**Hand-over after the visit to the coating-machine builder**

They build sputtering and evaporation machines and want a cryopump with its own cold head. Today they wait for oil vapour to clear. They need clean high vacuum, with water, nitrogen, argon and some hydrogen all pumped. We would sell about 300 a year.

**It must fit**
- Gate valve: JIS VG300, 400 mm outside, twelve 15 mm holes on 370 mm, flat opposing face. The pump stands on it, inlet down, and is lowered on with its seal in place.
- Roughing line: KF25. Gauge: 12.7 mm tube.
- Their helium compressor: 2.3 MPa supply, 0.7 MPa return, safety valve at 2.5 MPa, size 8 self-sealing couplings. It also feeds 200 V three-phase at 60 Hz.

**Targets**
- No more than 640 mm above the valve, and within a 480 mm square centred on it, hoses excepted.
- No more than 45 kg.
- Nitrogen speed of at least 2,500 l/s, and 1e-8 mbar in a clean, empty chamber.
- When the pump warms up, the released gas must find its own way out before the vessel reaches 20 kPa above atmosphere.
- It runs day and night. Wearing parts may be changed every 10,000 hours, on the machine and without letting air into the vacuum.
- RoHS applies. Nothing oily, and no zinc or cadmium, on the vacuum side.

**Cost.** This is an upper-middle product. They will pay for uptime, but they compare prices.

**Who makes it.** We have lathes, mills, TIG welding, a clean assembly room and leak detectors. Our usual suppliers do castings, forgings, sheet work, spinning, moulding, grinding, gear cutting, furnace brazing, heat treatment, plating and anodising. Motors, seals, bearings and vacuum fittings come from catalogues.

## Design

## Three kinds of gas, two temperatures

Water freezes on a surface near 80 K. Nitrogen and argon need about 20 K, and hydrogen needs cold charcoal as well. The room radiates 459 W/m², so a 0.059 m² mouth admits up to 27 W. A small cold head lifts only a few watts at 20 K, so a warmer first stage must take that heat.

Other load cases are 2.5 MPa in every helium space, atmosphere on the vessel, and 43 million strokes in 10,000 hours at 72 rpm.

## Fitting it over the valve

| Choice | Taken | Alternative | Why it loses |
|---|---|---|---|
| Cooling | Two stages | One stage at 20 K | Up to 27 W enters by the mouth; about 5 W is expected at 20 K |
| Cold head | On the axis, above the vessel | Through the side | 139 to the shield wall + 159 of cylinder + 163 of drive = 461 mm from the axis; 240 is allowed |
| Inlet baffle | Louver to 105.5 mm radius, open ring outside it | Louver across the whole mouth | 590 cm² × 11.8 l/s × 0.3 passed = 2,090 l/s |
| Displacer drive | Crank and slotted yoke | Gas pressure alone | Nothing fixes the stroke ends, and the end gaps are only 2.5 mm cold and 1.5 mm warm |

The motor lies across the top, over the vessel, so its length costs no height.

## Letting gas in and heat no further

The open ring passes 241 cm² × 11.8 = 2,840 l/s. The louver adds about 350 × 11.8 × 0.3 = 1,240 l/s. The louver's arms block a little and some gas bounces back out, so I expect 3,000 to 4,000 l/s. The price is that slanting room radiation reaches the edges of the cold panels. The ring admits 0.0241 × 459 = 11 W; the panels' share must be worked out against the 5 W expected at 20 K.

The shield is 1.9 mm copper, black inside. Taking 27 W from its rim along 240 mm of wall costs about 8 K (k = 500 W/mK). In 6061 aluminium it would cost over 40 K. It clears the vessel wall by 6 mm and the gauge stub by 5.5 mm.

Five copper cones hang from the second station. Charcoal covers 0.14 m² of their upper faces, turned from the inlet, so frost-forming gases meet bare metal first. Indium foil fills the bolted joints of shield, panels and louver.

## A cylinder that holds pressure but leaks little heat

The first tube is 304 stainless, 70 mm bore with a 1.5 mm wall. At 2.5 MPa its hoop stress is 2.5 × 70 / 3.0 = 58 MPa. Over 125 mm of free length it conducts 12.3 × 3.4e-4 × 220 / 0.125 = 7 W. The second tube has a 30 mm bore.

The displacers are phenolic, which conducts little. The first holds bronze gauze. The second holds bismuth shot, because RoHS bars lead. Bismuth stores about two thirds as much heat, so the second stage's rating is open until a cooldown run. So is the first's, which must carry up to 27 + 7 = 34 W and the heat from the vessel wall.

## One crank for stroke and valve

A 12.5 mm throw gives 25 mm of stroke. A bearing on the crank pin rolls in the yoke's slot, and two bushes take the side load. Pins let each displacer centre itself in its bore.

On the downstroke I estimate 110 N of gas drag and 70 N of seal friction. When the pump runs coldest the drag rises to about 150 N: 220 N × 12.5 mm = 2.75 N m. Valve friction adds about 0.7, as the cylinder is then at low pressure. On the upstroke the valve takes about 1.5, but there the gas helps the motor. The motor gives 4 N m.

The pin's tip also turns a ported disc, so valve and stroke can't drift apart. Supply is open for 128° of each turn and exhaust for 158°. Between them both are shut for 27° and 47°.

Supply pressure on the stator's 20 mm shank, cylinder pressure on its step to 26 mm, and a 70 N spring push the stator towards the rotor: 503 + 347 + 70 = 920 N at most. Gas in the ports takes part of this off the sliding faces, but all of it reaches the rotor's 6906 bearing, where thrust counts about 1.3 times. Its life is about 50,000 hours: (7,300 / 1,200)³ million turns at 4,320 an hour.

## Closing the helium side

Return gas passes the motor and cools it. So the motor can must hold up to 2.5 MPa: 19.6 kN on its end plate, or 2.45 kN on each of eight M5 tie bolts. The motor plate's four M6 screws see 5 kN each, so they are class 10.9 with 11 kN of preload.

## Letting the frost out

A spring holds a poppet shut with 3.4 N over a seal about 18 mm across, so it lifts at 13 kPa. At full lift the spring may push back with 0.02 MPa × 254 mm² = 5.1 N at most. Five coils of 0.5 mm wire give 4.4 N there, which takes 17 kPa; four coils of 0.6 mm would take 24. Under vacuum the atmosphere holds it shut. A hanging mesh thimble keeps charcoal off the seat.

## Materials and processes at 300 a year

| Pieces | Material | Process and what it asks |
|---|---|---|
| Flanges, top plate | 304 | Turned from plate; the two main seal faces are finished after welding |
| Shell, neck | 304 | Rolled and seam welded; sawn tube; 0.35 mm play at the joints |
| Stubs, bosses, port and relief parts | Mostly 304; aluminium lid, brass nut, PEEK plug | Turned from bar; elbow bent from tube |
| Cylinder tubes, stations | 304, OFHC copper | Turned, furnace brazed, bores honed; a run-out at each blind end |
| Shield, cones, louver rings | OFHC copper, nickel plated | Spun; rounded corners |
| Louver cross and disc; lugs | OFHC copper, nickel plated | Laser cut, the cross joggled; lugs milled |
| Crankcase, dome, covers, plates, can | 6061-T6 | Turned and milled from solid, the can from tube; drilled galleries need plugs |
| Yoke; crank | 440C; 17-4PH | Turned and milled; yoke hardened and ground |
| Valve rotor; stator | 7075-T6, hard anodised; polyimide | Turned; rotor face lapped |
| Displacers; seal ring; yoke guide | Phenolic; PTFE; acetal | Turned |
| Displacer caps, supply tube, coupling adapters | 304; first cap 6061-T6 | Turned from bar or thick tube |
| Panel spacers | OFHC copper | Parted from thick tube, drilled |
| Springs, pin keepers | 301 spring steel | Coiled or bent from wire |

A cast crankcase would save chips, but a pore between galleries leaks helium, and 300 a year repays tooling slowly.

Bought parts include the motor, bearings, bushes, sprung seals, O-rings, couplings, safety valve, receptacles, temperature diode, regenerator fillings and screws.

## Order of assembly

1. Weld the vessel, finish its seal faces and leak test. Braze and hone the cylinder.
2. Bolt the cylinder to the neck, fit the sensor feedthrough and lay the diode's leads. Fit shield, panels and louver through the inlet, then the other port fittings.
3. Build valve, yoke and dome into the crankcase, pin on the displacers and lower them into the cylinder.
4. Fit motor and crank, watching the pin enter through the side port. Add valve cover, supply tube, can, end plate and couplings.
5. Purge, charge with helium and run a cooldown.

The cylinder is a closed pocket in the vacuum, so the drive lifts out with its displacers while the vessel stays sealed. The motor housing and the crank space's bleed valve come off first, as they cover three of the foot screws. The couplings hold the helium in, so it must be let out before that. That bleed valve empties only the crank and motor space: alone it would leave the supply side charged, and the cylinder too unless the ported disc stops at exhaust. So a second one sits on the cylinder's gas passage, and a third on the valve cover for the supply side. Uncouple the hoses, then open all three.

## Check against the brief

| Target | Verdict |
|---|---|
| VG300 | Met: grooved face, 400 mm outside, twelve 15 mm holes on 370 mm and the standard's thickness of 16 mm. At 13 mm the flange would save 1.3 kg but miss the standard and be less stiff between bolts |
| Seal stays on, inlet down | Met by design: the ring is stretched 1.1% onto its groove |
| KF25, 12.7 mm gauge, size 8 couplings, 200 V three-phase | Met: 40 mm KF rim, 13 mm gauge bore, size 8 halves, 200 V three-phase motor. Its order must still name 60 Hz |
| 640 mm high | Met: 572 |
| 480 mm square | Met: the pump reaches 211 to one side of the axis, 240 allowed. The gauge port faces a corner, so a gauge may stand out beyond the nut by 240 × 1.41 − 200 = 138 mm, less half its width. Facing a side, it would have only 40 mm |
| 45 kg | Met: 39.4 |
| 2,500 l/s; 1e-8 mbar | To be tested; 3,000 to 4,000 l/s and 1e-9 expected. Water, argon and hydrogen are to be tried too |
| Relief below 20 kPa | By calculation it starts to open at 13 kPa, and the spring allows full lift at 17. Thimble, elbow and duct take some of that pressure once gas flows, so the flow at 20 kPa is to be tested |
| 2.5 MPa helium | First tube met: 58 MPa against 205 at yield. Tie-bolt preload, crankcase, covers and fatigue are to be worked out; then to be proof tested |
| Atmosphere on the vessel | Shell met: it buckles at no less than 2.2 × 193,000 × (3.04 / 296)³ = 0.46 MPa, against 0.1. The top plate is to be worked out |
| 10,000 hours | Every helium space can be emptied first, but access takes 572 + 300 = 872 mm above the valve, which the buyer must confirm; seal and valve life to be tested |
| RoHS, clean vacuum side | Vacuum side met: brass and zinc-plated pieces all sit outside it, and nothing in it needs oil. RoHS met only under the exemption for leaded brass, which the gauge nut needs, and perhaps the bought brass safety valve |
| Cost | Not costed |

**Weak spots**
- Bismuth may cost second-stage cooling; if so, the regenerator must grow or change its filling.
- Torque margin is modest when the pump runs coldest: 4 N m against an estimated 2.75 + 0.7 = 3.45. The load must be measured before release, and a stronger motor fitted if it nears 4.
- Lifting out the drive needs about 300 mm of headroom, not yet agreed.
- The three small ports are our own pattern, so spares come from us.
- Frost gases leave by the relief outlet, which must stay clear. Hydrogen comes with them, so the relief lid has a 32 mm spigot for a hose to the open air. The customer must fit that hose, and the flow test must include it. Oily charcoal can't be cleaned, so those panels are replaced.

I can't release the pump until the motor's load is measured, the helium side has passed its proof test and the relief valve its flow test with the hose on.

design.py (build123d, millimetres) builds the pieces and their assembly, and ends with product, the parts list, where each made piece names the folder of its shop programs. Its other words: bodies: what moves as one, the first standing still; joins: how the copies of a body hold; joints: a tree, each at 0 in the pose drawn; after: joints that move first; holds_by: the pair that keeps a setting, or hand, or load; stops: copies that meet at the end of a range; loops: pins that close a linkage; springs: their two ends; order: each copy with the way it comes from, and how far; show: about six seconds of the product at work; along: threaded on before the wire is fixed; yearly: how many are made in a year; spec: the ratings, loads, sizes and flows of such a product; harnesses: wires and cables with their ends, holds and runs, cut to length. Part 1 of 2:

FILE: design.py
"""Inline cryopump, 300 mm inlet, with a two-stage Gifford-McMahon cold head. It stands on its inlet, displacers at mid stroke."""
from math import cos, radians, sin, tan

from build123d import *


CLEAR = {4: 4.5, 5: 5.5, 6: 6.6}  # clearance holes
HEAD = {3: (5.5, 2.5), 4: (7, 3), 5: (8.5, 4), 6: (10, 5)}  # ISO 4762: head, key
GLAND = {1.5: (1.15, 2), 2: (1.5, 2.65), 2.5: (1.9, 3.3), 3.5: (2.7, 4.7)}  # O-ring cord: depth, width
WELD_FIT, LEAD_IN = 0.35, 0.7  # play round rolled and raw tube; chamfer where an O-ring enters
EDGE = 0.3  # break on the cut edges that a hand meets
FOIL = 0.2  # indium in the cold joints

# Vessel
FLANGE_D, FLANGE_T, FLANGE_EDGE = 400, 16, 0.8  # JIS VG300
BOLT_PCD, BOLT_N, BOLT_HOLE, COVER_PCD = 370, 12, 15, 363
GROOVE_ID, GROOVE_OD, GROOVE_H = 325, 341, 4.5
GASKET_ID, GASKET = 321.5, 6  # JIS B 2401 V325: stretched onto the groove's inner wall, squeezed 25%
FACE_Z = GASKET - GROOVE_H
SHELL_D, SHELL_T, SHELL_Z = 296, 3.04, 5
TOP_Z, TOP_T, TOP_RIM = 303, 10, 6
SHELL_H = TOP_Z - TOP_RIM - SHELL_Z
NECK_D, NECK_WALL, NECK_Z, NECK_SOCKET = 139.7, 3, 295, 5
HEAD_Z, HEAD_D, NECK_FLANGE_T, NECK_BORE, NECK_PCD = 409, 180, 12, 134, 166
NECK_H = HEAD_Z - NECK_FLANGE_T + NECK_SOCKET - NECK_Z
BOSS_D, BOSS_H, BOSS_R, BOSS_SEAT, BOSS_THREAD_L = 16, 12, 128, 1, 10
PORT_R = 124
KF_D, KF_RIM, KF_RECESS, KF_TUBE, KF_BORE, KF_SPIGOT, KF_H = 40, 3, 26.2, 28, 24, 27, 22  # ISO 2861 KF25
STUB_D, STUB_BORE, STUB_SPIGOT, STUB_H, WELD_IN = 19, 14, 18, 21, 9
PAD_D, PAD_T, PAD_PCD, PAD_PILOT, PILOT_H, PAD_BORE = 42, 7, 33, 16, 4, 13  # the three small flange pairs
SIDE_X, SIDE_Z, SIDE_L, SIDE_HOLE = -159, 124, 14.5, STUB_D + WELD_FIT
SIDE_TURN = 45  # the gauge port faces a corner of the 480 square, where a gauge has room

# Port fittings
ELBOW_D, ELBOW_WALL, ELBOW_R, ELBOW_SOCKET, ELBOW_HOLE = 15.875, 1.5, 30, 4, 16.2
RELIEF_X, RELIEF_Z, RELIEF_D, RELIEF_L, RELIEF_THREAD = -163, 365.5, 44, 25, 32
SEAT, SEAT_CONE, THROAT_D = 9, 2.1, 17.5
POPPET_NOSE, POPPET_ROOT, POPPET_GROOVE, POPPET_T, POPPET_LIFT, STEM_D = 3.7, 14.4, 2.65, 1.5, 3.5, 4
LID_T, LID_SPIGOT, VENT_D = 3, 6, 6
DUCT_D, DUCT_BORE, DUCT_L = 32, 28, 20  # a hose to the open air fits over it
RELIEF_SPRING = dict(wire=0.5, outer=7.7, active_coils=5, free_length=20, fitted_length=RELIEF_L - LID_SPIGOT - SEAT - POPPET_T)  # 3.4 N: lifts at 13 kPa, fully at 17
SCREEN_D, SCREEN_L, SCREEN_BORE, SCREEN_RIM, SCREEN_RIM_T = 12.5, 55, 11.5, 15.8, 0.9
PAD_Z = TOP_Z + STUB_H
ELBOW_Z = PAD_Z + PAD_T - ELBOW_SOCKET
ELBOW_RISE, ELBOW_RUN = RELIEF_Z - ELBOW_Z, -RELIEF_X - PORT_R + ELBOW_SOCKET
RISER_D, RISER_H, SOCKET_H = 20, 25, 17
GAUGE_NECK, GAUGE_L, GAUGE_THREAD, GAUGE_TUBE, GAUGE_GLAND, GAUGE_SEAT = 22, 35, 22, 12.7, 17.5, 5  # quick coupling for a 12.7 tube
TUBE_STOP, STOP_BORE = 19, 11  # the shoulder that keeps the tube off the shield
NUT_D, NUT_L, NUT_WALL, FERRULE_H = 26, 19, 3, 5.6
FERRULE_Z = GAUGE_NECK + NUT_L - NUT_WALL - FERRULE_H

# Cold finger
RIM_T, HUB_D, HUB_T, REGISTER_D, REGISTER_H = 6, 152, 13, 78, 5
FOOT_Z = HEAD_Z + HUB_T
BORE1, TUBE1, STATION1_Z, STATION1_D, FLOOR1, STATION1_PCD = 70, 73.025, 250, 100, 12, 90
BORE2, TUBE2, STATION2_Z, STATION2_D, FLOOR2, STATION2_PCD = 30, 31.75, 112, 60, 8, 47
STATION_T, STATION_H, BRAZE_GAP, SENSOR_R, SENSOR_H = 14, 30, 0.08, 24.5, 4
LIP_H, LIP_PLAY, LIP_CONE = 2, 0.4, 1.5  # over each tube's mouth: stops it in the furnace and leads the displacer in
RUN_OUT, RUN_OUT_L = 0.2, 10  # each bore is wider at its blind end, for the hone
LEAD_SLOT, LEAD_SLOT_R = 3.175, 30
TUBE1_L = FOOT_Z - REGISTER_H - LIP_H - STATION1_Z - FLOOR1
TUBE2_L = STATION1_Z + FLOOR1 - LIP_H - STATION2_Z - FLOOR2

# Shield, louver and cold panels
SHIELD_D, SHIELD_T, SHIELD_RIM_Z, SHIELD_CORNER, SHIELD_HOLE = 278, 1.9, 8, 20, 70
SHIELD_R, SHIELD_Z = SHIELD_D / 2 - SHIELD_T, STATION1_Z - FOIL - SHIELD_T
LOUVER_Z, LOUVER_H, LOUVER_PITCH, LOUVER_T, LOUVER_LIP = 20, 16, 15, 0.61, 2.5
BAR_W, BAR_T, BAR_R, BAR_BEND, JOG_R, JOG_H, JOG_ANGLE, LOUVER_SCREW_R = 10, 1.52, 136, 2, 108, 4.5, 30, 131
LUG_W, LUG_H, LUG_R, LOUVER_HOLE = 20, 13, 125, 5.5
LUG_Z = LOUVER_Z - JOG_H + BAR_T + FOIL
DISC_D, RIVET_HOLE, RIVET_GRIP = 36, 3.1, BAR_T + LOUVER_T
PANEL_N, PANEL_T, PANEL_FLAT, PANEL_R, PANEL_ANGLE, PANEL_CORNER = 5, 0.76, 66, 96, 30, 4
SPACER_D, SPACER_BORE, SPACER_H = 56, 38, 18.5
PANEL_ZS = [STATION2_Z - FOIL - i * (SPACER_H + PANEL_T + 2 * FOIL) for i in range(PANEL_N)]
FOIL_ZS = [z - drop for z in PANEL_ZS for drop in (0, PANEL_T + FOIL)][:-1]

# Displacers
D1_Z, D1_L, D1_D, D1_THREAD, D1_FLOOR, LINK_D, LINK_H = 277, 116, 69.7, 56, 12, 24, 12
D2_Z, D2_L, D2_D, D2_THREAD, D2_FLOOR = 135, 106, 29.8, 22, 7
CAP_PITCH, CAP_THREAD_L, SEAL_H, RETAINER_T, PIN_D, PIN_L, PIN_END = 1.5, 12, 4, 3, 4, 20, 7
FELT_T, FELT_ROOM, D2_NOSE = 4, 3, 3  # the pads shut the shot in and keep it tight
SHOT_Z = D2_Z + D2_FLOOR + RETAINER_T + FELT_ROOM
SHOT_L = D2_L - D2_FLOOR - CAP_THREAD_L - 2 * (RETAINER_T + FELT_ROOM)
KEEPER_SEAT, KEEPER_W, KEEPER_WIRE, KEEPER_ARC = 22, 2.2, 0.8, 350
CAP1_T, CAP1_H, CAP1_PIN, SEAL1_SEAT, SEAL1_ID, SEAL1_GAP, SEAL2_SEAT = 10, 20, 15, 62.7, 67, 0.5, 25
CAP1_Z, CAP2_Z = D1_Z + D1_L, D2_Z + D2_L
CAP2_PIN, CAP2_PORT, GAS_HOLE = D1_Z - LINK_H / 2 - CAP2_Z, 15, 5

# Crankcase; heights from its foot
AXIS_H, CASE_H, CASE_X0, CASE_X1, CASE_W, CASE_D, CASE_BEVEL, BAND_H, BAND_W = 65, 122, -40, 45, 106, 132, 10, 44, 108
AXIS_Z = FOOT_Z + AXIS_H
FOOT_D, FOOT_T, FOOT_X0, LEFT_T, RIGHT_T, FOOT_R, SPIGOT_H = 136, 15, -54, 6, 10, 62, 4.5
DOME_FLANGE_D, DOME_FLANGE_T, DOME_D, DOME_BAND, DOME_TOP_D, DOME_H, DOME_FLATS = 77, 8, 53, 15, 22, 28, 46
DOME_PILOT, DOME_PILOT_L, DOME_THREAD, DOME_L = 62, 8, 60, 18
CHAMBER_D, CHAMBER_X, THROW, ROD_D, BUSH_D, BUSH_L, BUSH_FLANGE, BUSH_RIM = 70, 8, 12.5, 10, 12, 12, 18, 1
ROD_ROOT, ROD_SEAL_D, ROD_SEAL_T, CIRCLIP_H, WASHER_T = 0.6, 20, 5, 8, 2
BUSH_H = CIRCLIP_H + ROD_SEAL_T + 2 * WASHER_T
YOKE_W, YOKE_H, YOKE_T, YOKE_TOP, SLOT_L, SLOT_LEAD, WAY_W, WAY_L, WAY_H = 56, 30, 12, 64, 26, 1.5, 15, 58, 83
YOKE_PIN = CAP1_Z + CAP1_PIN - AXIS_Z
CRANK_X, CRANK_PIN, ROLLER_D, ROLLER_W, TIP_D, TIP_X, SET_SCREW_XS = -35, 8, 19, 6, 5, 12.4, (-30, -22)
SLOT_W, WEB_D, CRANK_HUB, CHEEK_X, VENT_FLAT, VENT_Z = ROLLER_D + 0.05, 38, 26, -YOKE_T / 2 - 1, 0.7, 21
ROTOR_D, ROTOR_X, BEARING_D, BEARING_X, BEARING_W, VALVE_X = 30, 7, 47, 13, 9, 24
GUIDE_D, GUIDE_BORE, GUIDE_FIT, GUIDE_SPIGOT, GUIDE_EDGE, GUIDE_PLAY = 57, 42, BEARING_D + 0.1, 3, 0.4, 0.1
STATOR_D, STATOR_L, STATOR_HEAD, SHANK_D, VALVE_PORT, VALVE_R = 26, 29, 13, 20, 5, 7.5  # supply pressure bears on the shank alone
HEAD_SEAL, SHANK_SEAL, SUPPLY_PORT, STEP_X = 3.5, 17.5, 23.5, VALVE_X + STATOR_HEAD + 0.5
TANG_W, TANG_L, TANG_OFF = 14, 3.5, 1  # keeps the stator from turning, and enters one way only
INLET_ARC, EXHAUST_ARC = (-60, 50), (115, 80)  # start, sweep: each leads its dead centre, the exhaust far enough to blow down before the downstroke
GALLERY_D, DOWN_D, GALLERY_X, FEED_H, TUBE_SOCKET, RETURN_W = 7, 6, 33, 88, 10, 9.525
PLUG_TAP, PLUG_SINK = 12, 2  # the plug in the foot stays under the face if it binds a turn early
COVER_D, COVER_T, COVER_RISE, COVER_SCREW_R, PLENUM_D, PLENUM_H, COVER_GRIP, COVER_RECESS = 68, 21, 9, 28.5, 42, 5, 16, 7.5
TANG_FLOOR, SPRING_FLOOR = 9, 18  # in the cover
VALVE_SPRING = dict(wire=1.4, outer=10, active_coils=3, free_length=14, fitted_length=CASE_X1 + SPRING_FLOOR - VALVE_X - STATOR_L)  # 70 N
BLEED_AT, PASSAGE_BLEED_AT = (-15, -28), (0, -38)  # crank space, cylinder
COVER_BLEED_H = 12  # supply side, above the middle of the valve cover

# Motor housing; across it, places are (y, z) from the motor axis
PLATE_T, PLATE_W, PLATE_H, PLATE_BEVEL, PLATE_SPIGOT, PLATE_SEAL_D = 16, 108, 106, 7, 3, 101
CAN_D, CAN_BORE, CAN_SEAT = 100, 94, 6
END_X, END_D, END_T, END_FLOOR, END_HUB = -146, 124, 10, 11, 104
MOTOR_X, MOTOR_D, MOTOR_FLATS, MOTOR_L, MOTOR_PILOT, SHAFT_D, SHAFT_L = CASE_X0 - PLATE_T + CAN_SEAT, 92, 74, 70, 30, 10, 38
CAN_L = MOTOR_X - END_X - END_FLOOR
TIE_R, LINE_Y, LINE_D, FITTING_R, FITTING_SEAL_D = 55, 42, 9, 32.5, 14
EARTH_AT, TERMINAL_T = (15, 5), 0.8
SUPPLY_D, SUPPLY_END, SUPPLY_L, LINE_HOLE = 9.525, 12, CASE_X0 + TUBE_SOCKET - END_X - 0.6, 10
ADAPTER_W, ADAPTER_H, ADAPTER_T, ADAPTER_NECK, ADAPTER_L, ADAPTER_PITCH, ADAPTER_THREAD = 20, 34, 4, 14, 30, 25, 16
ADAPTER_BLANK, ADAPTER_RELIEF = 40, 3


def polar(r, *angles):
    return [(r * cos(radians(a)), r * sin(radians(a))) for a in angles]


def circle_of(r, n, start=0):
    return polar(r, *[start + i * 360 / n for i in range(n)])


# Hole patterns
BOLTS, COVER_HOLES = circle_of(BOLT_PCD / 2, BOLT_N, 15), circle_of(COVER_PCD / 2, 4)
BOSSES, STUBS, ROUGHING = circle_of(BOSS_R, 4, 45), [(-PORT_R, 0), (PORT_R, 0)], (0, -PORT_R)
PAD_SCREWS, NECK_SCREWS = circle_of(PAD_PCD / 2, 4, 45), circle_of(NECK_PCD / 2, 8, 22.5)
VENTS, MOTOR_PINS = circle_of(10, 6), circle_of(3, 4, 45)
SHIELD_SCREWS, PANEL_SCREWS, LOUVER_SCREWS = circle_of(STATION1_PCD / 2, 6, 30), circle_of(STATION2_PCD / 2, 4, 45), circle_of(LOUVER_SCREW_R, 4)
GAS_HOLES = circle_of(18, 6, 30)
SIDE_FEET, RIGHT_FEET, LEFT_FEET = polar(FOOT_R, 75, 105, -75, -105), polar(FOOT_R, 15, -15), polar(FOOT_R, 140, -140)
FEET = SIDE_FEET + RIGHT_FEET + LEFT_FEET
COVER_SCREWS, MOTOR_SCREWS = circle_of(COVER_SCREW_R, 6), circle_of(28, 4, 45)
PLATE_SCREWS = [(y, z) for y in (-45, 45) for z in (-46, 46)]
TIES = polar(TIE_R, *[side + up * a for side in (0, 180) for up in (-1, 1) for a in (42, 58)])
LINES, FITTINGS = [(LINE_Y, 0), (-LINE_Y, 0)], [(0, FITTING_R), (0, -FITTING_R)]  # supply, return; relief valve, receptacle
ADAPTER_HOLES = [(0, ADAPTER_PITCH / 2), (0, -ADAPTER_PITCH / 2)]
ADAPTER_SCREWS = [(y, z) for y, _ in LINES for _, z in ADAPTER_HOLES]

# Spinning mandrels, (r, z)
SHIELD_FORM = [(SHIELD_HOLE / 2, 0), (SHIELD_R, 0), (SHIELD_R, SHIELD_Z - SHIELD_RIM_Z)]
PANEL_FORM = [(3, 0), (PANEL_FLAT, 0), (PANEL_R, (PANEL_R - PANEL_FLAT) * tan(radians(PANEL_ANGLE)))]


def louver_form(n):  # the inner lip is for the spinning clamp
    r = n * LOUVER_PITCH
    return [(r - 1.5, 0), (r, 0), (r + LOUVER_PITCH - 2, LOUVER_H), (r + LOUVER_PITCH - 2 + LOUVER_LIP, LOUVER_H)]


# Features, added to the piece that is being built
def rod(d, z0, z1, mode=Mode.ADD):
    with Locations((0, 0, (z0 + z1) / 2)):
        Cylinder(d / 2, abs(z1 - z0), mode=mode)


def bore(d, z0, z1):
    rod(d, z0, z1, Mode.SUBTRACT)


def holes(places, d, z0, z1, plane=Plane.XY):
    with Locations(plane), Locations(*places):
        bore(d, z0, z1)


def countersink(d, mouth, size=LEAD_IN):
    with Locations(mouth * Pos(Z=-size / 2)):
        Cone(d / 2, d / 2 + size, size, mode=Mode.SUBTRACT)


def flare(outline, mouth, size=LEAD_IN):
    """A lead-in round a slot."""
    with BuildSketch(mouth.offset(-size)) as root:
        add(outline)
    extrude(root.sketch, size, taper=-45, mode=Mode.SUBTRACT)


def groove(inner, outer, z, width):
    with BuildSketch(Plane.XY.offset(z)) as band:
        Circle(outer / 2)
        Circle(inner / 2, mode=Mode.SUBTRACT)
    extrude(band.sketch, width, mode=Mode.SUBTRACT)


def seal_groove(d, cord, middle):
    depth, width = GLAND[cord]
    groove(d - 2 * depth, d + 1, middle - width / 2, width)


def rims(piece, *places):
    """The round edges at (diameter, z)."""
    return [e for e in piece.edges().filter_by(GeomType.CIRCLE) for d, z in places if abs(2 * e.radius - d) < 0.25 and (e.arc_center - Vector(0, 0, z)).length < 0.01]


def hexagon(flats, z0, z1, mode=Mode.ADD):
    with BuildSketch(Plane.XY.offset(z0)) as outline:
        RegularPolygon(flats / 2, 6, major_radius=False)
    extrude(outline.sketch, z1 - z0, mode=mode)


def ring(inner, outer, height, places=(), hole=0):
    with BuildPart() as piece:
        rod(outer, 0, height)
        if inner:
            bore(inner, 0, height)
        if places:
            holes(places, hole, 0, height)
    return piece.part


def mandrel(form, corner):
    with BuildLine() as line:
        FilletPolyline(*form, radius=corner)
    return line.wire()


def spun(form, corner, thickness, side=Side.RIGHT):
    path = mandrel(form, corner)
    other = path.offset_2d(thickness, side=side, closed=False)
    with BuildPart() as piece:
        with BuildSketch(Plane.XZ):
            with BuildLine():
                add([path, other])
                for end in (path @ 0, path @ 1):
                    Line(end, other.vertices().sort_by_distance(end)[0])
            make_face()
        revolve(axis=Axis.Z)
    return piece.part


ON_AXIS = [(0, 0)]
SHAFT_PLANE = Plane.YZ.shift_origin((0, 0, AXIS_H))


# Vessel
def turned_inlet_flange(stock=0):
    with BuildPart() as flange:
        rod(FLANGE_D, -stock, FLANGE_T)
        bore(SHELL_D + WELD_FIT, -stock, FLANGE_T)
        chamfer(flange.edges().filter_by(GeomType.CIRCLE), FLANGE_EDGE)
    return flange.part


def make_inlet_flange():
    with BuildPart() as flange:
        add(turned_inlet_flange())
        groove(GROOVE_ID, GROOVE_OD, 0, GROOVE_H)
        holes(BOLTS, BOLT_HOLE, 0, FLANGE_T)
        holes(COVER_HOLES, 8, 0, FLANGE_T)  # M8, for a shipping cover
        chamfer(rims(flange, (GROOVE_ID, 0), (GROOVE_OD, 0)), EDGE)
        chamfer(flange.edges().filter_by(GeomType.CIRCLE).filter_by(lambda e: e.radius < BOLT_HOLE), EDGE)
    return flange.part


def make_shell():
    with BuildPart() as shell:
        rod(SHELL_D, 0, SHELL_H)
        bore(SHELL_D - 2 * SHELL_T, 0, SHELL_H)
        holes([(0, SIDE_Z - SHELL_Z)], SIDE_HOLE, -SHELL_D, 0, Plane.YZ)
    return shell.part


def make_top_plate():
    with BuildPart() as plate:
        rod(SHELL_D, -TOP_RIM, 0)
        rod(SHELL_D - 2 * SHELL_T - WELD_FIT, -TOP_T, 0)
        fillet(rims(plate, (SHELL_D, 0)), 4)
        bore(NECK_D + WELD_FIT, -TOP_T, 0)
        holes(STUBS, STUB_SPIGOT, -TOP_T, 0)
        holes([ROUGHING], KF_SPIGOT, -TOP_T, 0)
        holes(BOSSES, BOSS_D + 0.2, -BOSS_SEAT, 0)
    return plate.part


def make_neck():
    return ring(NECK_D - 2 * NECK_WALL, NECK_D, NECK_H)


def turned_neck_flange(stock=0):
    with BuildPart() as flange:
        rod(HEAD_D, -NECK_FLANGE_T, stock)
        chamfer(flange.edges().filter_by(GeomType.CIRCLE), FLANGE_EDGE)
        bore(NECK_BORE, -NECK_FLANGE_T, stock)
        bore(NECK_D + WELD_FIT, -NECK_FLANGE_T, NECK_SOCKET - NECK_FLANGE_T)
    return flange.part


def make_neck_flange():
    depth, width = GLAND[3.5]
    with BuildPart() as flange:
        add(turned_neck_flange())
        bore(NECK_BORE + 2 * width, -depth, 0)
        holes(NECK_SCREWS, 5, -NECK_FLANGE_T, 0)
    return flange.part


def make_boss():
    with BuildPart() as boss:
        rod(BOSS_D, 0, BOSS_H)
        bore(6.8, 0, BOSS_H)
        bore(8, BOSS_H - BOSS_THREAD_L, BOSS_H)  # M8, for a stand
        chamfer(rims(boss, (BOSS_D, BOSS_H)), 1)
    return boss.part


def make_roughing_port():
    taper = (KF_D - KF_TUBE) / 2 * tan(radians(15))
    with BuildPart() as port:
        rod(KF_SPIGOT - 0.1, -WELD_IN, 0)
        rod(KF_TUBE, 0, KF_H)
        rod(KF_D, KF_H - KF_RIM, KF_H)
        with Locations((0, 0, KF_H - KF_RIM - taper / 2)):
            Cone(KF_TUBE / 2, KF_D / 2, taper)
        bore(KF_BORE, -WELD_IN, KF_H)
        bore(KF_RECESS, KF_H - 2.5, KF_H)
    return port.part


def stub(length, spigot=0):
    depth, width = GLAND[2.5]
    with BuildPart() as piece:
        rod(PAD_D, -PAD_T, 0)
        chamfer(piece.edges().filter_by(GeomType.CIRCLE), 0.5)
        rod(STUB_D, -length, 0)
        rod(STUB_SPIGOT - 0.1, -length - spigot, 0)
        bore(STUB_BORE, -length - spigot, 0)
        bore(PAD_PILOT, -PILOT_H - 1, 0)
        bore(PAD_PILOT + 2 * width, -depth, 0)
        holes(PAD_SCREWS, 4, -PAD_T, 0)
    return piece.part


def make_top_stub():
    return stub(STUB_H, WELD_IN)


def make_side_stub():
    return stub(SIDE_L)


# Port fittings
def pad(piece):
    rod(PAD_D, 0, PAD_T)
    chamfer(piece.edges().filter_by(GeomType.CIRCLE), 0.5)
    rod(PAD_PILOT - 0.15, -PILOT_H, 0)
    holes(PAD_SCREWS, CLEAR[4], 0, PAD_T)


def make_elbow_flange():
    with BuildPart() as flange:
        pad(flange)
        bore(SCREEN_BORE, -PILOT_H, PAD_T)
        bore(ELBOW_HOLE, PAD_T - ELBOW_SOCKET, PAD_T)
    return flange.part


def make_elbow():
    with BuildPart() as elbow:
        with BuildLine(Plane.XZ):
            FilletPolyline((0, 0), (0, ELBOW_RISE), (-ELBOW_RUN, ELBOW_RISE), radius=ELBOW_R)
        with BuildSketch():
            Circle(ELBOW_D / 2)
            Circle(ELBOW_D / 2 - ELBOW_WALL, mode=Mode.SUBTRACT)
        sweep()
    return elbow.part


def make_relief_body():
    with BuildPart() as body:
        rod(RELIEF_D, 0, RELIEF_L)
        chamfer(body.edges().filter_by(GeomType.CIRCLE), 0.5)
        bore(ELBOW_HOLE, 0, ELBOW_SOCKET)
        bore(PAD_BORE, 0, SEAT)
        bore(THROAT_D, ELBOW_SOCKET + 1, SEAT)
        countersink(THROAT_D, Pos(Z=SEAT), SEAT_CONE)
        bore(RELIEF_THREAD - 1, SEAT, RELIEF_L)
        bore(RELIEF_THREAD, RELIEF_L - LID_SPIGOT - 2, RELIEF_L)
    return body.part


def make_relief_lid():
    with BuildPart() as lid:
        rod(RELIEF_D, 0, LID_T)
        rod(DUCT_D, LID_T, LID_T + DUCT_L)
        bore(DUCT_BORE, LID_T, LID_T + DUCT_L)
        rod(RELIEF_THREAD, -LID_SPIGOT, 0)
        chamfer(rims(lid, (RELIEF_D, LID_T), (DUCT_D, LID_T + DUCT_L), (RELIEF_THREAD, -LID_SPIGOT)), 0.6)
        groove(RELIEF_THREAD - 1.6, RELIEF_THREAD + 1, -2, 2)
        holes(VENTS, VENT_D, -LID_SPIGOT, LID_T)
        bore(STEM_D, -LID_SPIGOT, LID_T)
    return lid.part


def make_poppet():
    top = RELIEF_L + LID_T + 3 - SEAT
    with BuildPart() as poppet:
        rod(THROAT_D - 0.5, -POPPET_NOSE, 0)
        groove(POPPET_ROOT, THROAT_D, -POPPET_GROOVE, POPPET_GROOVE)  # its lip stands higher than the middle of the O-ring's cord
        rod(24, 0, POPPET_T)
        rod(6, 0, POPPET_T + RELIEF_SPRING["fitted_length"] - POPPET_LIFT)
        rod(STEM_D - 0.08, 0, top)
        chamfer(rims(poppet, (STEM_D, top), (THROAT_D - 0.5, -POPPET_NOSE)), 0.5)
    return poppet.part


def coil(spring):  # the room that it takes
    return ring(spring["outer"] - 2 * spring["wire"], spring["outer"], spring["fitted_length"])


def make_relief_spring():
    return coil(RELIEF_SPRING)


def make_sensor_riser():
    with BuildPart() as riser:
        pad(riser)
        rod(RISER_D, 0, RISER_H)
        bore(PAD_BORE, -PILOT_H, RISER_H)
    return riser.part


def make_gauge_port():
    with BuildPart() as port:
        pad(port)
        rod(STUB_D, 0, GAUGE_NECK)
        rod(GAUGE_THREAD, GAUGE_NECK, GAUGE_L)
        chamfer(rims(port, (GAUGE_THREAD, GAUGE_L)), 0.7)
        bore(STOP_BORE, -PILOT_H, GAUGE_L)
        bore(PAD_BORE, TUBE_STOP, GAUGE_L)
        slope = (GAUGE_GLAND - PAD_BORE) / 2
        bore(GAUGE_GLAND, GAUGE_L - GAUGE_SEAT + slope, GAUGE_L)
        countersink(PAD_BORE, Pos(Z=GAUGE_L - GAUGE_SEAT + slope), slope)  # drives the O-ring onto the tube
    return port.part


def make_gauge_ferrule():
    return ring(PAD_BORE, GAUGE_GLAND - 0.2, FERRULE_H)


def make_gauge_nut():
    with BuildPart() as nut:
        rod(NUT_D, 0, NUT_L)
        chamfer(nut.edges().filter_by(GeomType.CIRCLE), 0.6)
        bore(PAD_BORE, 0, NUT_L)
        bore(GAUGE_THREAD, 0, NUT_L - NUT_WALL)
        bore(GAUGE_THREAD + 0.4, NUT_L - NUT_WALL - 3, NUT_L - NUT_WALL)
    return nut.part


def make_gauge_plug():
    with BuildPart() as plug:
        rod(30, 0, 11)
        rod(GAUGE_TUBE, -20, 0)
        chamfer(rims(plug, (30, 11), (GAUGE_TUBE, -20)), 1.5)
    return plug.part


# Cold finger
def tube_mouth(inner, outer, z0, z1):
    bore(outer + BRAZE_GAP, z0, z1 - LIP_H)
    bore(inner + LIP_PLAY, z0, z1)
    countersink(inner + LIP_PLAY, Pos(Z=z1), LIP_CONE)


def make_cylinder_flange():
    depth, width = GLAND[2.5]
    with BuildPart() as flange:
        rod(HEAD_D, 0, RIM_T)
        rod(HUB_D, 0, HUB_T)
        rod(NECK_BORE - 0.15, -PILOT_H, 0)
        chamfer(rims(flange, (HEAD_D, 0), (HEAD_D, RIM_T), (HUB_D, HUB_T), (NECK_BORE, -PILOT_H)), 0.5)
        tube_mouth(BORE1, TUBE1, -PILOT_H, HUB_T - REGISTER_H)
        bore(REGISTER_D, HUB_T - REGISTER_H, HUB_T)
        bore(REGISTER_D + 2 * width, HUB_T - depth, HUB_T)
        holes(NECK_SCREWS, CLEAR[5], 0, RIM_T)
        holes(FEET, 5, HUB_T - 9, HUB_T)
        holes(FEET, 4.2, HUB_T - 11.5, HUB_T)
    return flange.part


def cylinder_tube(inner, outer, length, stock=0):
    with BuildPart() as tube:
        rod(outer, 0, length)
        bore(inner - 2 * stock, 0, length)
        bore(inner + RUN_OUT, 0, RUN_OUT_L)
        with Locations((0, 0, RUN_OUT_L + 1)):
            Cone((inner + RUN_OUT) / 2, (inner - RUN_OUT) / 2, 2, mode=Mode.SUBTRACT)
        chamfer(rims(tube, (inner, length)), 0.5 + stock)  # leads the seal in
    return tube.part


def make_first_tube():
    return cylinder_tube(BORE1, TUBE1, TUBE1_L)


def make_second_tube():
    return cylinder_tube(BORE2, TUBE2, TUBE2_L)


def make_first_station():
    with BuildPart() as station:
        rod(STATION1_D, 0, STATION_T)
        rod(BORE1 + 10, 0, STATION_H)
        bore(TUBE1 + BRAZE_GAP, FLOOR1, STATION_H)
        tube_mouth(BORE2, TUBE2, 0, FLOOR1)
        holes(SHIELD_SCREWS, 4, 0, STATION_T)
        with BuildSketch():  # the diode's leads pass the shield here, and are cooled
            SlotCenterPoint((STATION1_D / 2, 0), (LEAD_SLOT_R, 0), LEAD_SLOT)
        extrude(amount=LEAD_SLOT, mode=Mode.SUBTRACT)
    return station.part


def make_second_station():
    with BuildPart() as station:
        rod(STATION2_D, 0, STATION_T)
        rod(BORE2 + 8, 0, STATION_H)
        bore(TUBE2 + BRAZE_GAP, FLOOR2, STATION_H)
        holes(PANEL_SCREWS, 5, 0, STATION_T)
        holes([(SENSOR_R, 0)], 3, 0, STATION_T)
    return station.part


# Shield, louver and cold panels
def make_shield():
    with BuildPart() as shield:
        add(spun(SHIELD_FORM, SHIELD_CORNER, SHIELD_T))
        holes(SHIELD_SCREWS, CLEAR[4], -SHIELD_T, 0)
    return shield.part


def make_lug():
    with BuildPart() as lug:
        with BuildSketch():
            with Locations((LUG_R - LOUVER_SCREW_R, 0)):
                Rectangle(LUG_W, LUG_W, align=(Align.MIN, Align.CENTER))
            with Locations((-LOUVER_SCREW_R, 0)):
                Circle(SHIELD_R, mode=Mode.INTERSECT)
        extrude(amount=LUG_H)
        bore(4, 0, LUG_H)
    return lug.part


def make_louver_cross():
    knee = JOG_R + JOG_H / tan(radians(JOG_ANGLE))
    with BuildPart() as bar:
        with BuildSketch(Plane.XZ):
            with BuildLine():
                FilletPolyline((-BAR_R, -JOG_H), (-knee, -JOG_H), (-JOG_R, 0), (JOG_R, 0), (knee, -JOG_H), (BAR_R, -JOG_H), radius=BAR_BEND + BAR_T / 2)
            trace(line_width=BAR_T)
        extrude(amount=BAR_W / 2, both=True)
    with BuildPart() as cross:
        with Locations(Pos(Z=BAR_T / 2), Pos(Z=BAR_T / 2) * Rot(Z=90)):
            add(bar.part)
        holes(LOUVER_SCREWS, LOUVER_HOLE, -JOG_H, BAR_T)
        bore(RIVET_HOLE, 0, BAR_T)
    return cross.part


def louver_ring(n):
    return spun(louver_form(n), 2, LOUVER_T)


def make_louver_ring_a():
    return louver_ring(1)


def make_louver_ring_b():
    return louver_ring(2)


def make_louver_ring_c():
    return louver_ring(3)


def make_louver_ring_d():
    return louver_ring(4)


def make_louver_ring_e():
    return louver_ring(5)


def make_louver_ring_f():
    return louver_ring(6)


def make_louver_disc():
    return ring(RIVET_HOLE, DISC_D, LOUVER_T)


def make_cold_panel():
    with BuildPart() as panel:
        add(spun(PANEL_FORM, PANEL_CORNER, PANEL_T))
        holes(PANEL_SCREWS, CLEAR[5], -PANEL_T, 0)
    return panel.part


def make_panel_spacer():
    return ring(SPACER_BORE, SPACER_D, SPACER_H, PANEL_SCREWS, CLEAR[5])


# Displacers
def displacer_cup(d, length, thread, floor):
    rod(d, 0, length)
    bore(thread, length - CAP_THREAD_L - 3, length)
    bore(thread - CAP_PITCH, floor, length)
    bore(thread - 8, floor - 2, floor)  # plenum under the retainer


def cap_thread(cap, thread):
    rod(thread, -CAP_THREAD_L, 0)
    chamfer(rims(cap, (thread, -CAP_THREAD_L)), 1)
    groove(thread - 2.4, thread + 1, -3, 3)
    bore(thread - 8, -CAP_THREAD_L, 2 - CAP_THREAD_L)


def link_hole(z):
    """For the pin, and the wire ring that keeps it in."""
    groove(KEEPER_SEAT, LINK_D + 1, z - KEEPER_W / 2, KEEPER_W)
    holes([(0, z)], PIN_D, -LINK_D, LINK_D, Plane.YZ)


def make_pin_keeper():
    with BuildPart() as keeper:
        with BuildSketch(Plane.XZ), Locations(((KEEPER_SEAT + KEEPER_WIRE) / 2, 0)):
            Circle(KEEPER_WIRE / 2)
        revolve(axis=Axis.Z, revolution_arc=KEEPER_ARC)
    return keeper.part


def make_first_displacer():
    with BuildPart() as body:
        displacer_cup(D1_D, D1_L, D1_THREAD, D1_FLOOR)
        rod(LINK_D, -LINK_H, 0)
        chamfer(rims(body, (D1_D, 0), (LINK_D, -LINK_H)), 1)
        bore(ROD_D + 0.3, -LINK_H, 1)
        holes(GAS_HOLES, GAS_HOLE, 0, D1_FLOOR)
        link_hole(-LINK_H / 2)
    return body.part


def make_first_cap():
    with BuildPart() as cap:
        cap_thread(cap, D1_THREAD)
        rod(SEAL1_SEAT, 0, SEAL_H)
        rod(BORE1 - 0.6, SEAL_H, CAP1_T)
        rod(LINK_D, 0, CAP1_H)
        bore(ROD_D + 0.3, CAP1_PIN - PIN_END - 1, CAP1_H)
        holes(GAS_HOLES, GAS_HOLE, -CAP_THREAD_L, CAP1_T)
        link_hole(CAP1_PIN)
    return cap.part


def make_first_seal_ring():
    with BuildPart() as seal:
        add(ring(SEAL1_ID, BORE1, SEAL_H - 0.1))
        with Locations((BORE1 / 2, 0)):  # split, so that it follows its wear
            Box(BORE1 / 4, SEAL1_GAP, 2 * SEAL_H, mode=Mode.SUBTRACT)
    return seal.part


def make_second_displacer():
    with BuildPart() as body:
        displacer_cup(D2_D, D2_L, D2_THREAD, D2_FLOOR)
        chamfer(rims(body, (D2_D, 0)), D2_NOSE)  # finds the bore however it hangs on its pin
        bore(GAS_HOLE, 0, D2_FLOOR)
    return body.part


def turned_second_cap():
    with BuildPart() as cap:
        cap_thread(cap, D2_THREAD)
        rod(SEAL2_SEAT, 0, SEAL_H)
        rod(BORE2 - 0.6, SEAL_H, 2 * SEAL_H)
        rod(LINK_D, 0, CAP2_PIN - LINK_H / 2 - 1)
        rod(ROD_D, 0, CAP2_PIN + LINK_H / 2)
        bore(8, -CAP_THREAD_L, CAP2_PORT + 3)
    return cap.part


def make_second_cap():
    with BuildPart() as cap:
        add(turned_second_cap())
        holes([(0, CAP2_PORT)], GAS_HOLE, -LINK_D, LINK_D, Plane.YZ)
        holes([(0, CAP2_PIN)], PIN_D + 0.1, -ROD_D, ROD_D, Plane.YZ)
    return cap.part


# Drive
def turned_crankcase():
    with BuildPart() as case:
        rod(FOOT_D, 0, FOOT_T)
        rod(CASE_D, 0, CASE_H)
        rod(REGISTER_D - 0.06, -SPIGOT_H, 0)
        bore(LINK_D + 4, -SPIGOT_H, CIRCLIP_H - 3)
        bore(ROD_SEAL_D, 0, BUSH_H + BUSH_RIM)
        bore(ROD_SEAL_D + 1, CIRCLIP_H - 1, CIRCLIP_H + 0.1)  # DIN 472 groove
        bore(BUSH_D, 0, AXIS_H - CHAMBER_D / 2 + 3)
        bore(DOME_PILOT, CASE_H - DOME_PILOT_L - 0.5, CASE_H)
        bore(DOME_THREAD, CASE_H - DOME_L - 2.5, CASE_H)
        bore(DOME_THREAD - CAP_PITCH, CASE_H - DOME_L - 6, CASE_H)
        chamfer(rims(case, (DOME_PILOT, CASE_H), (REGISTER_D, -SPIGOT_H)), 0.8)
        chamfer(rims(case, (FOOT_D, 0)), EDGE)
        chamfer(rims(case, (ROD_SEAL_D, CIRCLIP_H - 3)), LEAD_IN)
        chamfer(rims(case, (BUSH_D, BUSH_H + BUSH_RIM)), BUSH_RIM)
    return case.part


def make_crankcase():  # the milled edges of foot, band and top are broken by EDGE too, and drawn square
    with BuildPart() as block:
        with BuildSketch(Plane.YZ.offset(CASE_X0)) as end:
            Rectangle(CASE_W, CASE_H, align=(Align.CENTER, Align.MIN))
            chamfer(end.vertices().group_by(Axis.Y)[-1], CASE_BEVEL)
            Rectangle(BAND_W, BAND_H, align=(Align.CENTER, Align.MIN))
        extrude(amount=CASE_X1 - CASE_X0)
        with BuildSketch(Plane.XZ):  # the foot's three levels
            Polygon((FOOT_X0, -SPIGOT_H), (FOOT_D, -SPIGOT_H), (FOOT_D, RIGHT_T), (CASE_X1, RIGHT_T), (CASE_X1, FOOT_T),
                    (CASE_X0, FOOT_T), (CASE_X0, LEFT_T), (FOOT_X0, LEFT_T), align=None)
        extrude(amount=FOOT_D, both=True)
    with BuildPart() as case:
        add(turned_crankcase())
        add(block.part, mode=Mode.INTERSECT)
        with Locations(SHAFT_PLANE):
            bore(CHAMBER_D, CASE_X0, CHAMBER_X)
            bore(BEARING_D, 0, BEARING_X + BEARING_W)
            bore(BEARING_D + 2.5, BEARING_X - 1.75, BEARING_X + 0.1)  # DIN 472 groove
            bore(BEARING_D - 3, 0, VALVE_X + 1)
            bore(STATOR_D, 0, STEP_X)  # stepped, so that neither O-ring crosses the port
            bore(SHANK_D, 0, CASE_X1)
        for d, x in ((CHAMBER_D, CASE_X0), (STATOR_D, VALVE_X + 1), (SHANK_D, STEP_X)):
            countersink(d, SHAFT_PLANE.location * under(0, 0, x))
        with BuildSketch(Plane.XY.offset(WAY_H)):  # the yoke's way in
            RectangleRounded(WAY_W, WAY_L, 5)
        extrude(amount=CASE_H, mode=Mode.SUBTRACT)
        with BuildSketch(SHAFT_PLANE.offset(CASE_X0)):  # return gas to the motor can
            SlotCenterPoint((-CHAMBER_D / 2, 0), (1 - LINE_Y, 0), RETURN_W)
        extrude(amount=TUBE_SOCKET, mode=Mode.SUBTRACT)
        # supply gallery: along the side, up, across and out under the valve cover
        holes(LINES[:1], LINE_D, CASE_X0, CASE_X0 + TUBE_SOCKET, SHAFT_PLANE)
        countersink(LINE_D, SHAFT_PLANE.location * under(LINE_Y, 0, CASE_X0))
        holes(LINES[:1], DOWN_D, CASE_X0, GALLERY_X, SHAFT_PLANE)
        holes([(GALLERY_X, LINE_Y)], GALLERY_D, 0, FEED_H)
        holes([(GALLERY_X, LINE_Y)], 8, 0, PLUG_TAP)
        holes([(GALLERY_X, FEED_H)], GALLERY_D, -CASE_W / 2, 4, Plane.XZ)
        holes([(GALLERY_X, FEED_H)], 8, -CASE_W / 2, PLUG_TAP - CASE_W / 2, Plane.XZ)
        holes([(0, FEED_H)], DOWN_D, GALLERY_X, CASE_X1, Plane.YZ)
        holes([(GALLERY_X, 0)], DOWN_D, -SPIGOT_H, AXIS_H)  # valve to cylinder
        holes([(0, AXIS_H)], 10.5, 0, CASE_W / 2, Plane.XZ)
        holes([(0, AXIS_H)], 12, CASE_W / 2 - 13, CASE_W / 2, Plane.XZ)
        holes([BLEED_AT], 5, 0, CASE_X1, SHAFT_PLANE)
        holes([BLEED_AT], 6, CASE_X1 - 12, CASE_X1, SHAFT_PLANE)
        holes([PASSAGE_BLEED_AT], 5, GALLERY_X, CASE_X1, SHAFT_PLANE)
        holes([PASSAGE_BLEED_AT], 6, CASE_X1 - 10, CASE_X1, SHAFT_PLANE)
        holes(FEET, CLEAR[5], 0, FOOT_T)
        holes(PLATE_SCREWS, 6, CASE_X0, CASE_X0 + 16, SHAFT_PLANE)
        holes(PLATE_SCREWS, 5, CASE_X0, CASE_X0 + 19, SHAFT_PLANE)
        with Locations((0, 0, COVER_RISE)):
            holes(COVER_SCREWS, 4, CASE_X1 - 10.5, CASE_X1, SHAFT_PLANE)
            holes(COVER_SCREWS, 3.3, CASE_X1 - 13, CASE_X1, SHAFT_PLANE)
    return case.part


def make_dome():
    with BuildPart() as dome:
        with BuildSketch(Plane.XZ):
            Polygon((0, 0), (DOME_D / 2, 0), (DOME_D / 2, DOME_BAND), (DOME_TOP_D / 2, DOME_H), (0, DOME_H), align=None)
        revolve(axis=Axis.Z)
        Box(DOME_FLANGE_D, DOME_FLATS, 2 * DOME_H, mode=Mode.INTERSECT)
        rod(DOME_FLANGE_D, 0, DOME_FLANGE_T)
        rod(DOME_PILOT - 0.06, -DOME_PILOT_L, 0)
        rod(DOME_THREAD, -DOME_L, 0)
        chamfer(rims(dome, (DOME_THREAD, -DOME_L), (DOME_FLANGE_D, DOME_FLANGE_T)), 1)
        seal_groove(DOME_PILOT, 2, -DOME_PILOT_L / 2)
        groove(DOME_THREAD - 2.4, DOME_THREAD + 1, -DOME_PILOT_L - 3, 3)
        bore(BUSH_D, -DOME_L, DOME_H - 6)
        chamfer(rims(dome, (BUSH_D, -DOME_L)), BUSH_RIM)
    return dome.part


def turned_yoke(stock=0):
    with BuildPart() as yoke:
        Cylinder(YOKE_W / 2, YOKE_H)
        chamfer(yoke.edges().filter_by(GeomType.CIRCLE), 9)
        rod(ROD_D - 0.03 + stock, YOKE_PIN - PIN_END, YOKE_TOP)
        chamfer(rims(yoke, (ROD_D + stock, YOKE_PIN - PIN_END), (ROD_D + stock, YOKE_TOP)), 1 + stock / 2)
        fillet(rims(yoke, (ROD_D + stock, -YOKE_H / 2), (ROD_D + stock, YOKE_H / 2)), ROD_ROOT)
    return yoke.part


def make_yoke():
    with BuildPart() as yoke:
        add(turned_yoke())
        Box(YOKE_T, 2 * YOKE_W, 4 * YOKE_TOP, mode=Mode.INTERSECT)
        with BuildSketch(Plane.YZ):
            SlotCenterToCenter(SLOT_L, SLOT_W)
        extrude(amount=YOKE_T, both=True, mode=Mode.SUBTRACT)
        chamfer(yoke.faces().filter_by(Axis.X).sort_by(Axis.X)[0].inner_wires()[0].edges(), SLOT_LEAD)  # leads the roller in
        with BuildSketch(Plane.YZ.offset(ROD_D / 2 - VENT_FLAT)):  # a flat vents the dome
            SlotCenterPoint((0, YOKE_TOP), (0, VENT_Z), 9.5)
        extrude(amount=1, mode=Mode.SUBTRACT)
        holes([(0, YOKE_PIN)], PIN_D + 0.1, -ROD_D, ROD_D, Plane.YZ)
    return yoke.part


def make_yoke_guide():  # both ends of the yoke's cheek slide on it, so that the yoke can't turn about its rods
    face = YOKE_T / 2 + GUIDE_PLAY - CHAMBER_X
    with BuildPart() as guide:
        rod(GUIDE_D, face, 0)
        rod(GUIDE_FIT, 0, GUIDE_SPIGOT)
        bore(GUIDE_BORE, face, GUIDE_SPIGOT)
        chamfer(rims(guide, (GUIDE_D, face), (GUIDE_BORE, face), (GUIDE_FIT, GUIDE_SPIGOT)), GUIDE_EDGE)
    return guide.part


def crank_web():
    with BuildPart() as web:
        rod(WEB_D, CHEEK_X - 10, CHEEK_X)
        rod(CRANK_HUB, CRANK_X, CHEEK_X)
        bore(SHAFT_D, CRANK_X, MOTOR_X + SHAFT_L)  # its floor seats on the end of the shaft
    return web.part


def crank_pin():
    with BuildPart() as pin:
        rod(CRANK_PIN + 3, CHEEK_X, -ROLLER_W / 2)
        rod(CRANK_PIN + 0.006, CHEEK_X, ROLLER_W / 2 + 2)
        rod(TIP_D - 0.05, 0, TIP_X)
        groove(CRANK_PIN - 0.4, CRANK_PIN + 1, ROLLER_W / 2, 0.9)  # DIN 471
        chamfer(rims(pin, (CRANK_PIN, ROLLER_W / 2 + 2)), 0.4)
        chamfer(rims(pin, (TIP_D, TIP_X)), 1)
    return pin.part


def make_crank():
    with BuildPart() as crank:
        add([crank_web(), Pos(THROW) * crank_pin()])
        holes([(0, x) for x in SET_SCREW_XS], 5, -CRANK_HUB, 0, Plane.YZ)
    return crank.part


def turned_rotor(stock=0):
    with BuildPart() as rotor:
        rod(ROTOR_D + 0.01 + 4 * stock, BEARING_X, VALVE_X)
        chamfer(rims(rotor, (ROTOR_D, BEARING_X)), 0.6)
        rod(ROTOR_D - 1, ROTOR_X, VALVE_X)  # passes the circlip's lugs
        rod(ROTOR_D + 3.5, BEARING_X + BEARING_W, VALVE_X + stock)
    return rotor.part


def rotor_ports():
    """Inlet groove, exhaust slot, and the slot for the crank pin's tip."""
    inlet, exhaust = (SlotArc(CenterArc((0, 0), VALVE_R, *arc), VALVE_PORT) for arc in (INLET_ARC, EXHAUST_ARC))
    spoke = Rot(Z=INLET_ARC[0] + INLET_ARC[1] / 2) * SlotCenterPoint((VALVE_R / 2, 0), (0, 0), VALVE_PORT - 0.5)
    return inlet + spoke, exhaust, SlotCenterPoint((ROTOR_D / 2, 0), (THROW - 0.5, 0), TIP_D)


def make_valve_rotor():
    inlet, exhaust, drive = rotor_ports()
    with BuildPart() as rotor:
        add(turned_rotor())
        for port, z0, z1 in ((inlet, VALVE_X - VALVE_PORT, VALVE_X), (exhaust, 0, VALVE_X), (drive, 0, TIP_X + 0.5)):
            with BuildSketch(Plane.XY.offset(z0)):
                add(port)
            extrude(amount=z1 - z0, mode=Mode.SUBTRACT)
        flare(drive, Plane(under(0, 0, ROTOR_X)))
    return rotor.part


def turned_stator():
    with BuildPart() as stator:
        rod(STATOR_D - 0.1, 0, STATOR_HEAD)
        rod(SHANK_D - 0.1, 0, STATOR_L)
        for d, z in ((STATOR_D, HEAD_SEAL), (SHANK_D, SHANK_SEAL)):
            seal_groove(d - 0.3, 1.5, z)  # light squeeze, so that the spring can move it
        bore(VALVE_PORT, 0, STATOR_L)
    return stator.part


def make_valve_stator():
    port = GALLERY_X - VALVE_X
    with BuildPart() as stator:
        add(turned_stator())
        with Locations((TANG_OFF, 0, STATOR_L)), GridLocations(2 * TANG_W - 0.2, 0, 2, 1):
            Box(TANG_W, STATOR_D, 2 * TANG_L, mode=Mode.SUBTRACT)
        holes([(0, SUPPLY_PORT)], VALVE_PORT - 0.2, -SHANK_D, SHANK_D, Plane.XZ)
        holes([(0, -VALVE_R)], VALVE_PORT, 0, port + 2.5)
        holes([(0, port)], VALVE_PORT - 0.2, VALVE_R, STATOR_D, Plane.XZ)
    return stator.part


def make_valve_spring():
    return coil(VALVE_SPRING)


def tang_slot():
    return Pos(TANG_OFF, -COVER_RISE) * RectangleRounded(TANG_W, SHANK_D + 2, 3)


def make_valve_cover():
    slot = tang_slot()
    with BuildPart() as cover:
        rod(COVER_D, 0, COVER_T)
        chamfer(rims(cover, (COVER_D, COVER_T)), 1)
        chamfer(rims(cover, (COVER_D, 0)), EDGE)
        bore(PLENUM_D, 0, PLENUM_H)
        bore(PLENUM_D + 8, 0, GLAND[2][0])
        holes(COVER_SCREWS, CLEAR[4], 0, COVER_T)
        holes(COVER_SCREWS, COVER_RECESS, COVER_GRIP, COVER_T)
        for at in COVER_SCREWS:
            countersink(COVER_RECESS, Pos(*at, COVER_T), EDGE)
        extrude(slot, TANG_FLOOR, mode=Mode.SUBTRACT)
        holes([(0, -COVER_RISE)], VALVE_SPRING["outer"] + 0.8, 0, SPRING_FLOOR)
        holes([(0, COVER_BLEED_H)], 5, 0, COVER_T)
        holes([(0, COVER_BLEED_H)], 6, COVER_T - 12, COVER_T)
    return cover.part


def plate_outline():
    with BuildSketch() as outline:
        Rectangle(PLATE_W, PLATE_H)
        chamfer(outline.vertices(), PLATE_BEVEL)
    return outline.face()


def make_motor_plate():
    depth, width = GLAND[2]
    with BuildPart() as plate:
        extrude(plate_outline(), -PLATE_T)
        chamfer(plate.edges().filter_by(Plane.XY), EDGE)
        rod(CHAMBER_D - 0.06, 0, PLATE_SPIGOT)
        groove(PLATE_SEAL_D - 2 * width, PLATE_SEAL_D, -depth, depth)
        bore(CAN_D, -PLATE_T, CAN_SEAT - PLATE_T)
        countersink(CAN_D, under(0, 0, -PLATE_T))
        bore(MOTOR_PILOT, -PLATE_T, PLATE_SPIGOT)
        holes(LINES, LINE_HOLE, -PLATE_T, 0)
        holes(PLATE_SCREWS, CLEAR[6], -PLATE_T, 0)
        holes(TIES, 5, -PLATE_T, 0)
        holes(MOTOR_SCREWS, CLEAR[4], -PLATE_T, PLATE_SPIGOT)
    return plate.part


def make_motor_can():
    with BuildPart() as can:
        rod(CAN_D - 0.1, 0, CAN_L)
        chamfer(can.edges().filter_by(GeomType.CIRCLE), 0.5)
        bore(CAN_BORE, 0, CAN_L)
        for z in (CAN_SEAT / 2, CAN_L - CAN_SEAT / 2):
            seal_groove(CAN_D, 2, z)
    return can.part

def make_motor_end_plate():
    with BuildPart() as plate:
        rod(END_D, 0, END_T)
        chamfer(plate.edges().filter_by(GeomType.CIRCLE), 0.5)
        rod(END_HUB, 0, END_FLOOR + CAN_SEAT)
        bore(CAN_D, END_FLOOR, END_FLOOR + CAN_SEAT)
        chamfer(rims(plate, (CAN_D, END_FLOOR + CAN_SEAT)), 0.8)
        chamfer(rims(plate, (END_HUB, END_FLOOR + CAN_SEAT)), EDGE)
        holes(TIES, CLEAR[5], 0, END_T)
        holes(LINES, LINE_D, 0, END_FLOOR)
        countersink(LINE_D, Pos(LINE_Y, 0, END_FLOOR))
        holes(FITTINGS, 10, 0, END_FLOOR)  # M10x1
        holes(FITTINGS, FITTING_SEAL_D, 0, GLAND[1.5][0])
        holes([EARTH_AT], 4, END_FLOOR - 7.4, END_FLOOR)
        holes([EARTH_AT], 3.3, END_FLOOR - 8.5, END_FLOOR)
        holes(ADAPTER_SCREWS, 4, 0, 7.2)
        holes(ADAPTER_SCREWS, 3.3, 0, 8.5)
    return plate.part


def make_supply_tube():
    with BuildPart() as tube:
        rod(LINE_D - 0.1, 0, SUPPLY_L)
        chamfer(tube.edges().filter_by(GeomType.CIRCLE), 0.5)
        rod(SUPPLY_D, SUPPLY_END, SUPPLY_L - SUPPLY_END)
        bore(VALVE_PORT, 0, SUPPLY_L)
        for z in (TUBE_SOCKET / 2, SUPPLY_L - TUBE_SOCKET / 2):
            seal_groove(LINE_D, 1.5, z)
    return tube.part


def turned_adapter():
    with BuildPart() as adapter:
        rod(ADAPTER_BLANK, 0, ADAPTER_T)
        rod(ADAPTER_THREAD + 1.5, 0, ADAPTER_NECK)
        rod(ADAPTER_THREAD, 0, ADAPTER_L)
        chamfer(rims(adapter, (ADAPTER_THREAD, ADAPTER_L)), 1)
        groove(ADAPTER_THREAD - 2.2, ADAPTER_THREAD + 1, ADAPTER_NECK, ADAPTER_RELIEF)  # thread relief and O-ring seat
        bore(GALLERY_D, 0, ADAPTER_L)
        bore(15, 0, GLAND[2][0])
    return adapter.part


def make_coupling_adapter():
    with BuildPart() as adapter:
        add(turned_adapter())
        with BuildSketch():
            RectangleRounded(ADAPTER_W, ADAPTER_H, 2)
        extrude(amount=ADAPTER_L, mode=Mode.INTERSECT)
        holes(ADAPTER_HOLES, CLEAR[4], 0, ADAPTER_T)
    return adapter.part


# Bought parts
def make_screw(d, length):
    head, key = HEAD[d]
    with BuildPart() as screw:
        rod(d, -length, 0)
        rod(head, 0, d)
        chamfer(rims(screw, (head, d), (d, -length)), d / 10)
        hexagon(key, 0.45 * d, d, Mode.SUBTRACT)
    return screw.part


def make_socket_plug(d, length, key):
    with BuildPart() as plug:
        rod(d, -length, 0)
        chamfer(plug.edges().filter_by(GeomType.CIRCLE), 0.6)
        hexagon(key, -length / 2, 0, Mode.SUBTRACT)
    return plug.part


def make_o_ring(inner, cord):  # drawn as sold, neither stretched nor squeezed
    with BuildPart() as seal:
        Torus((inner + cord) / 2, cord / 2)
    return seal.part
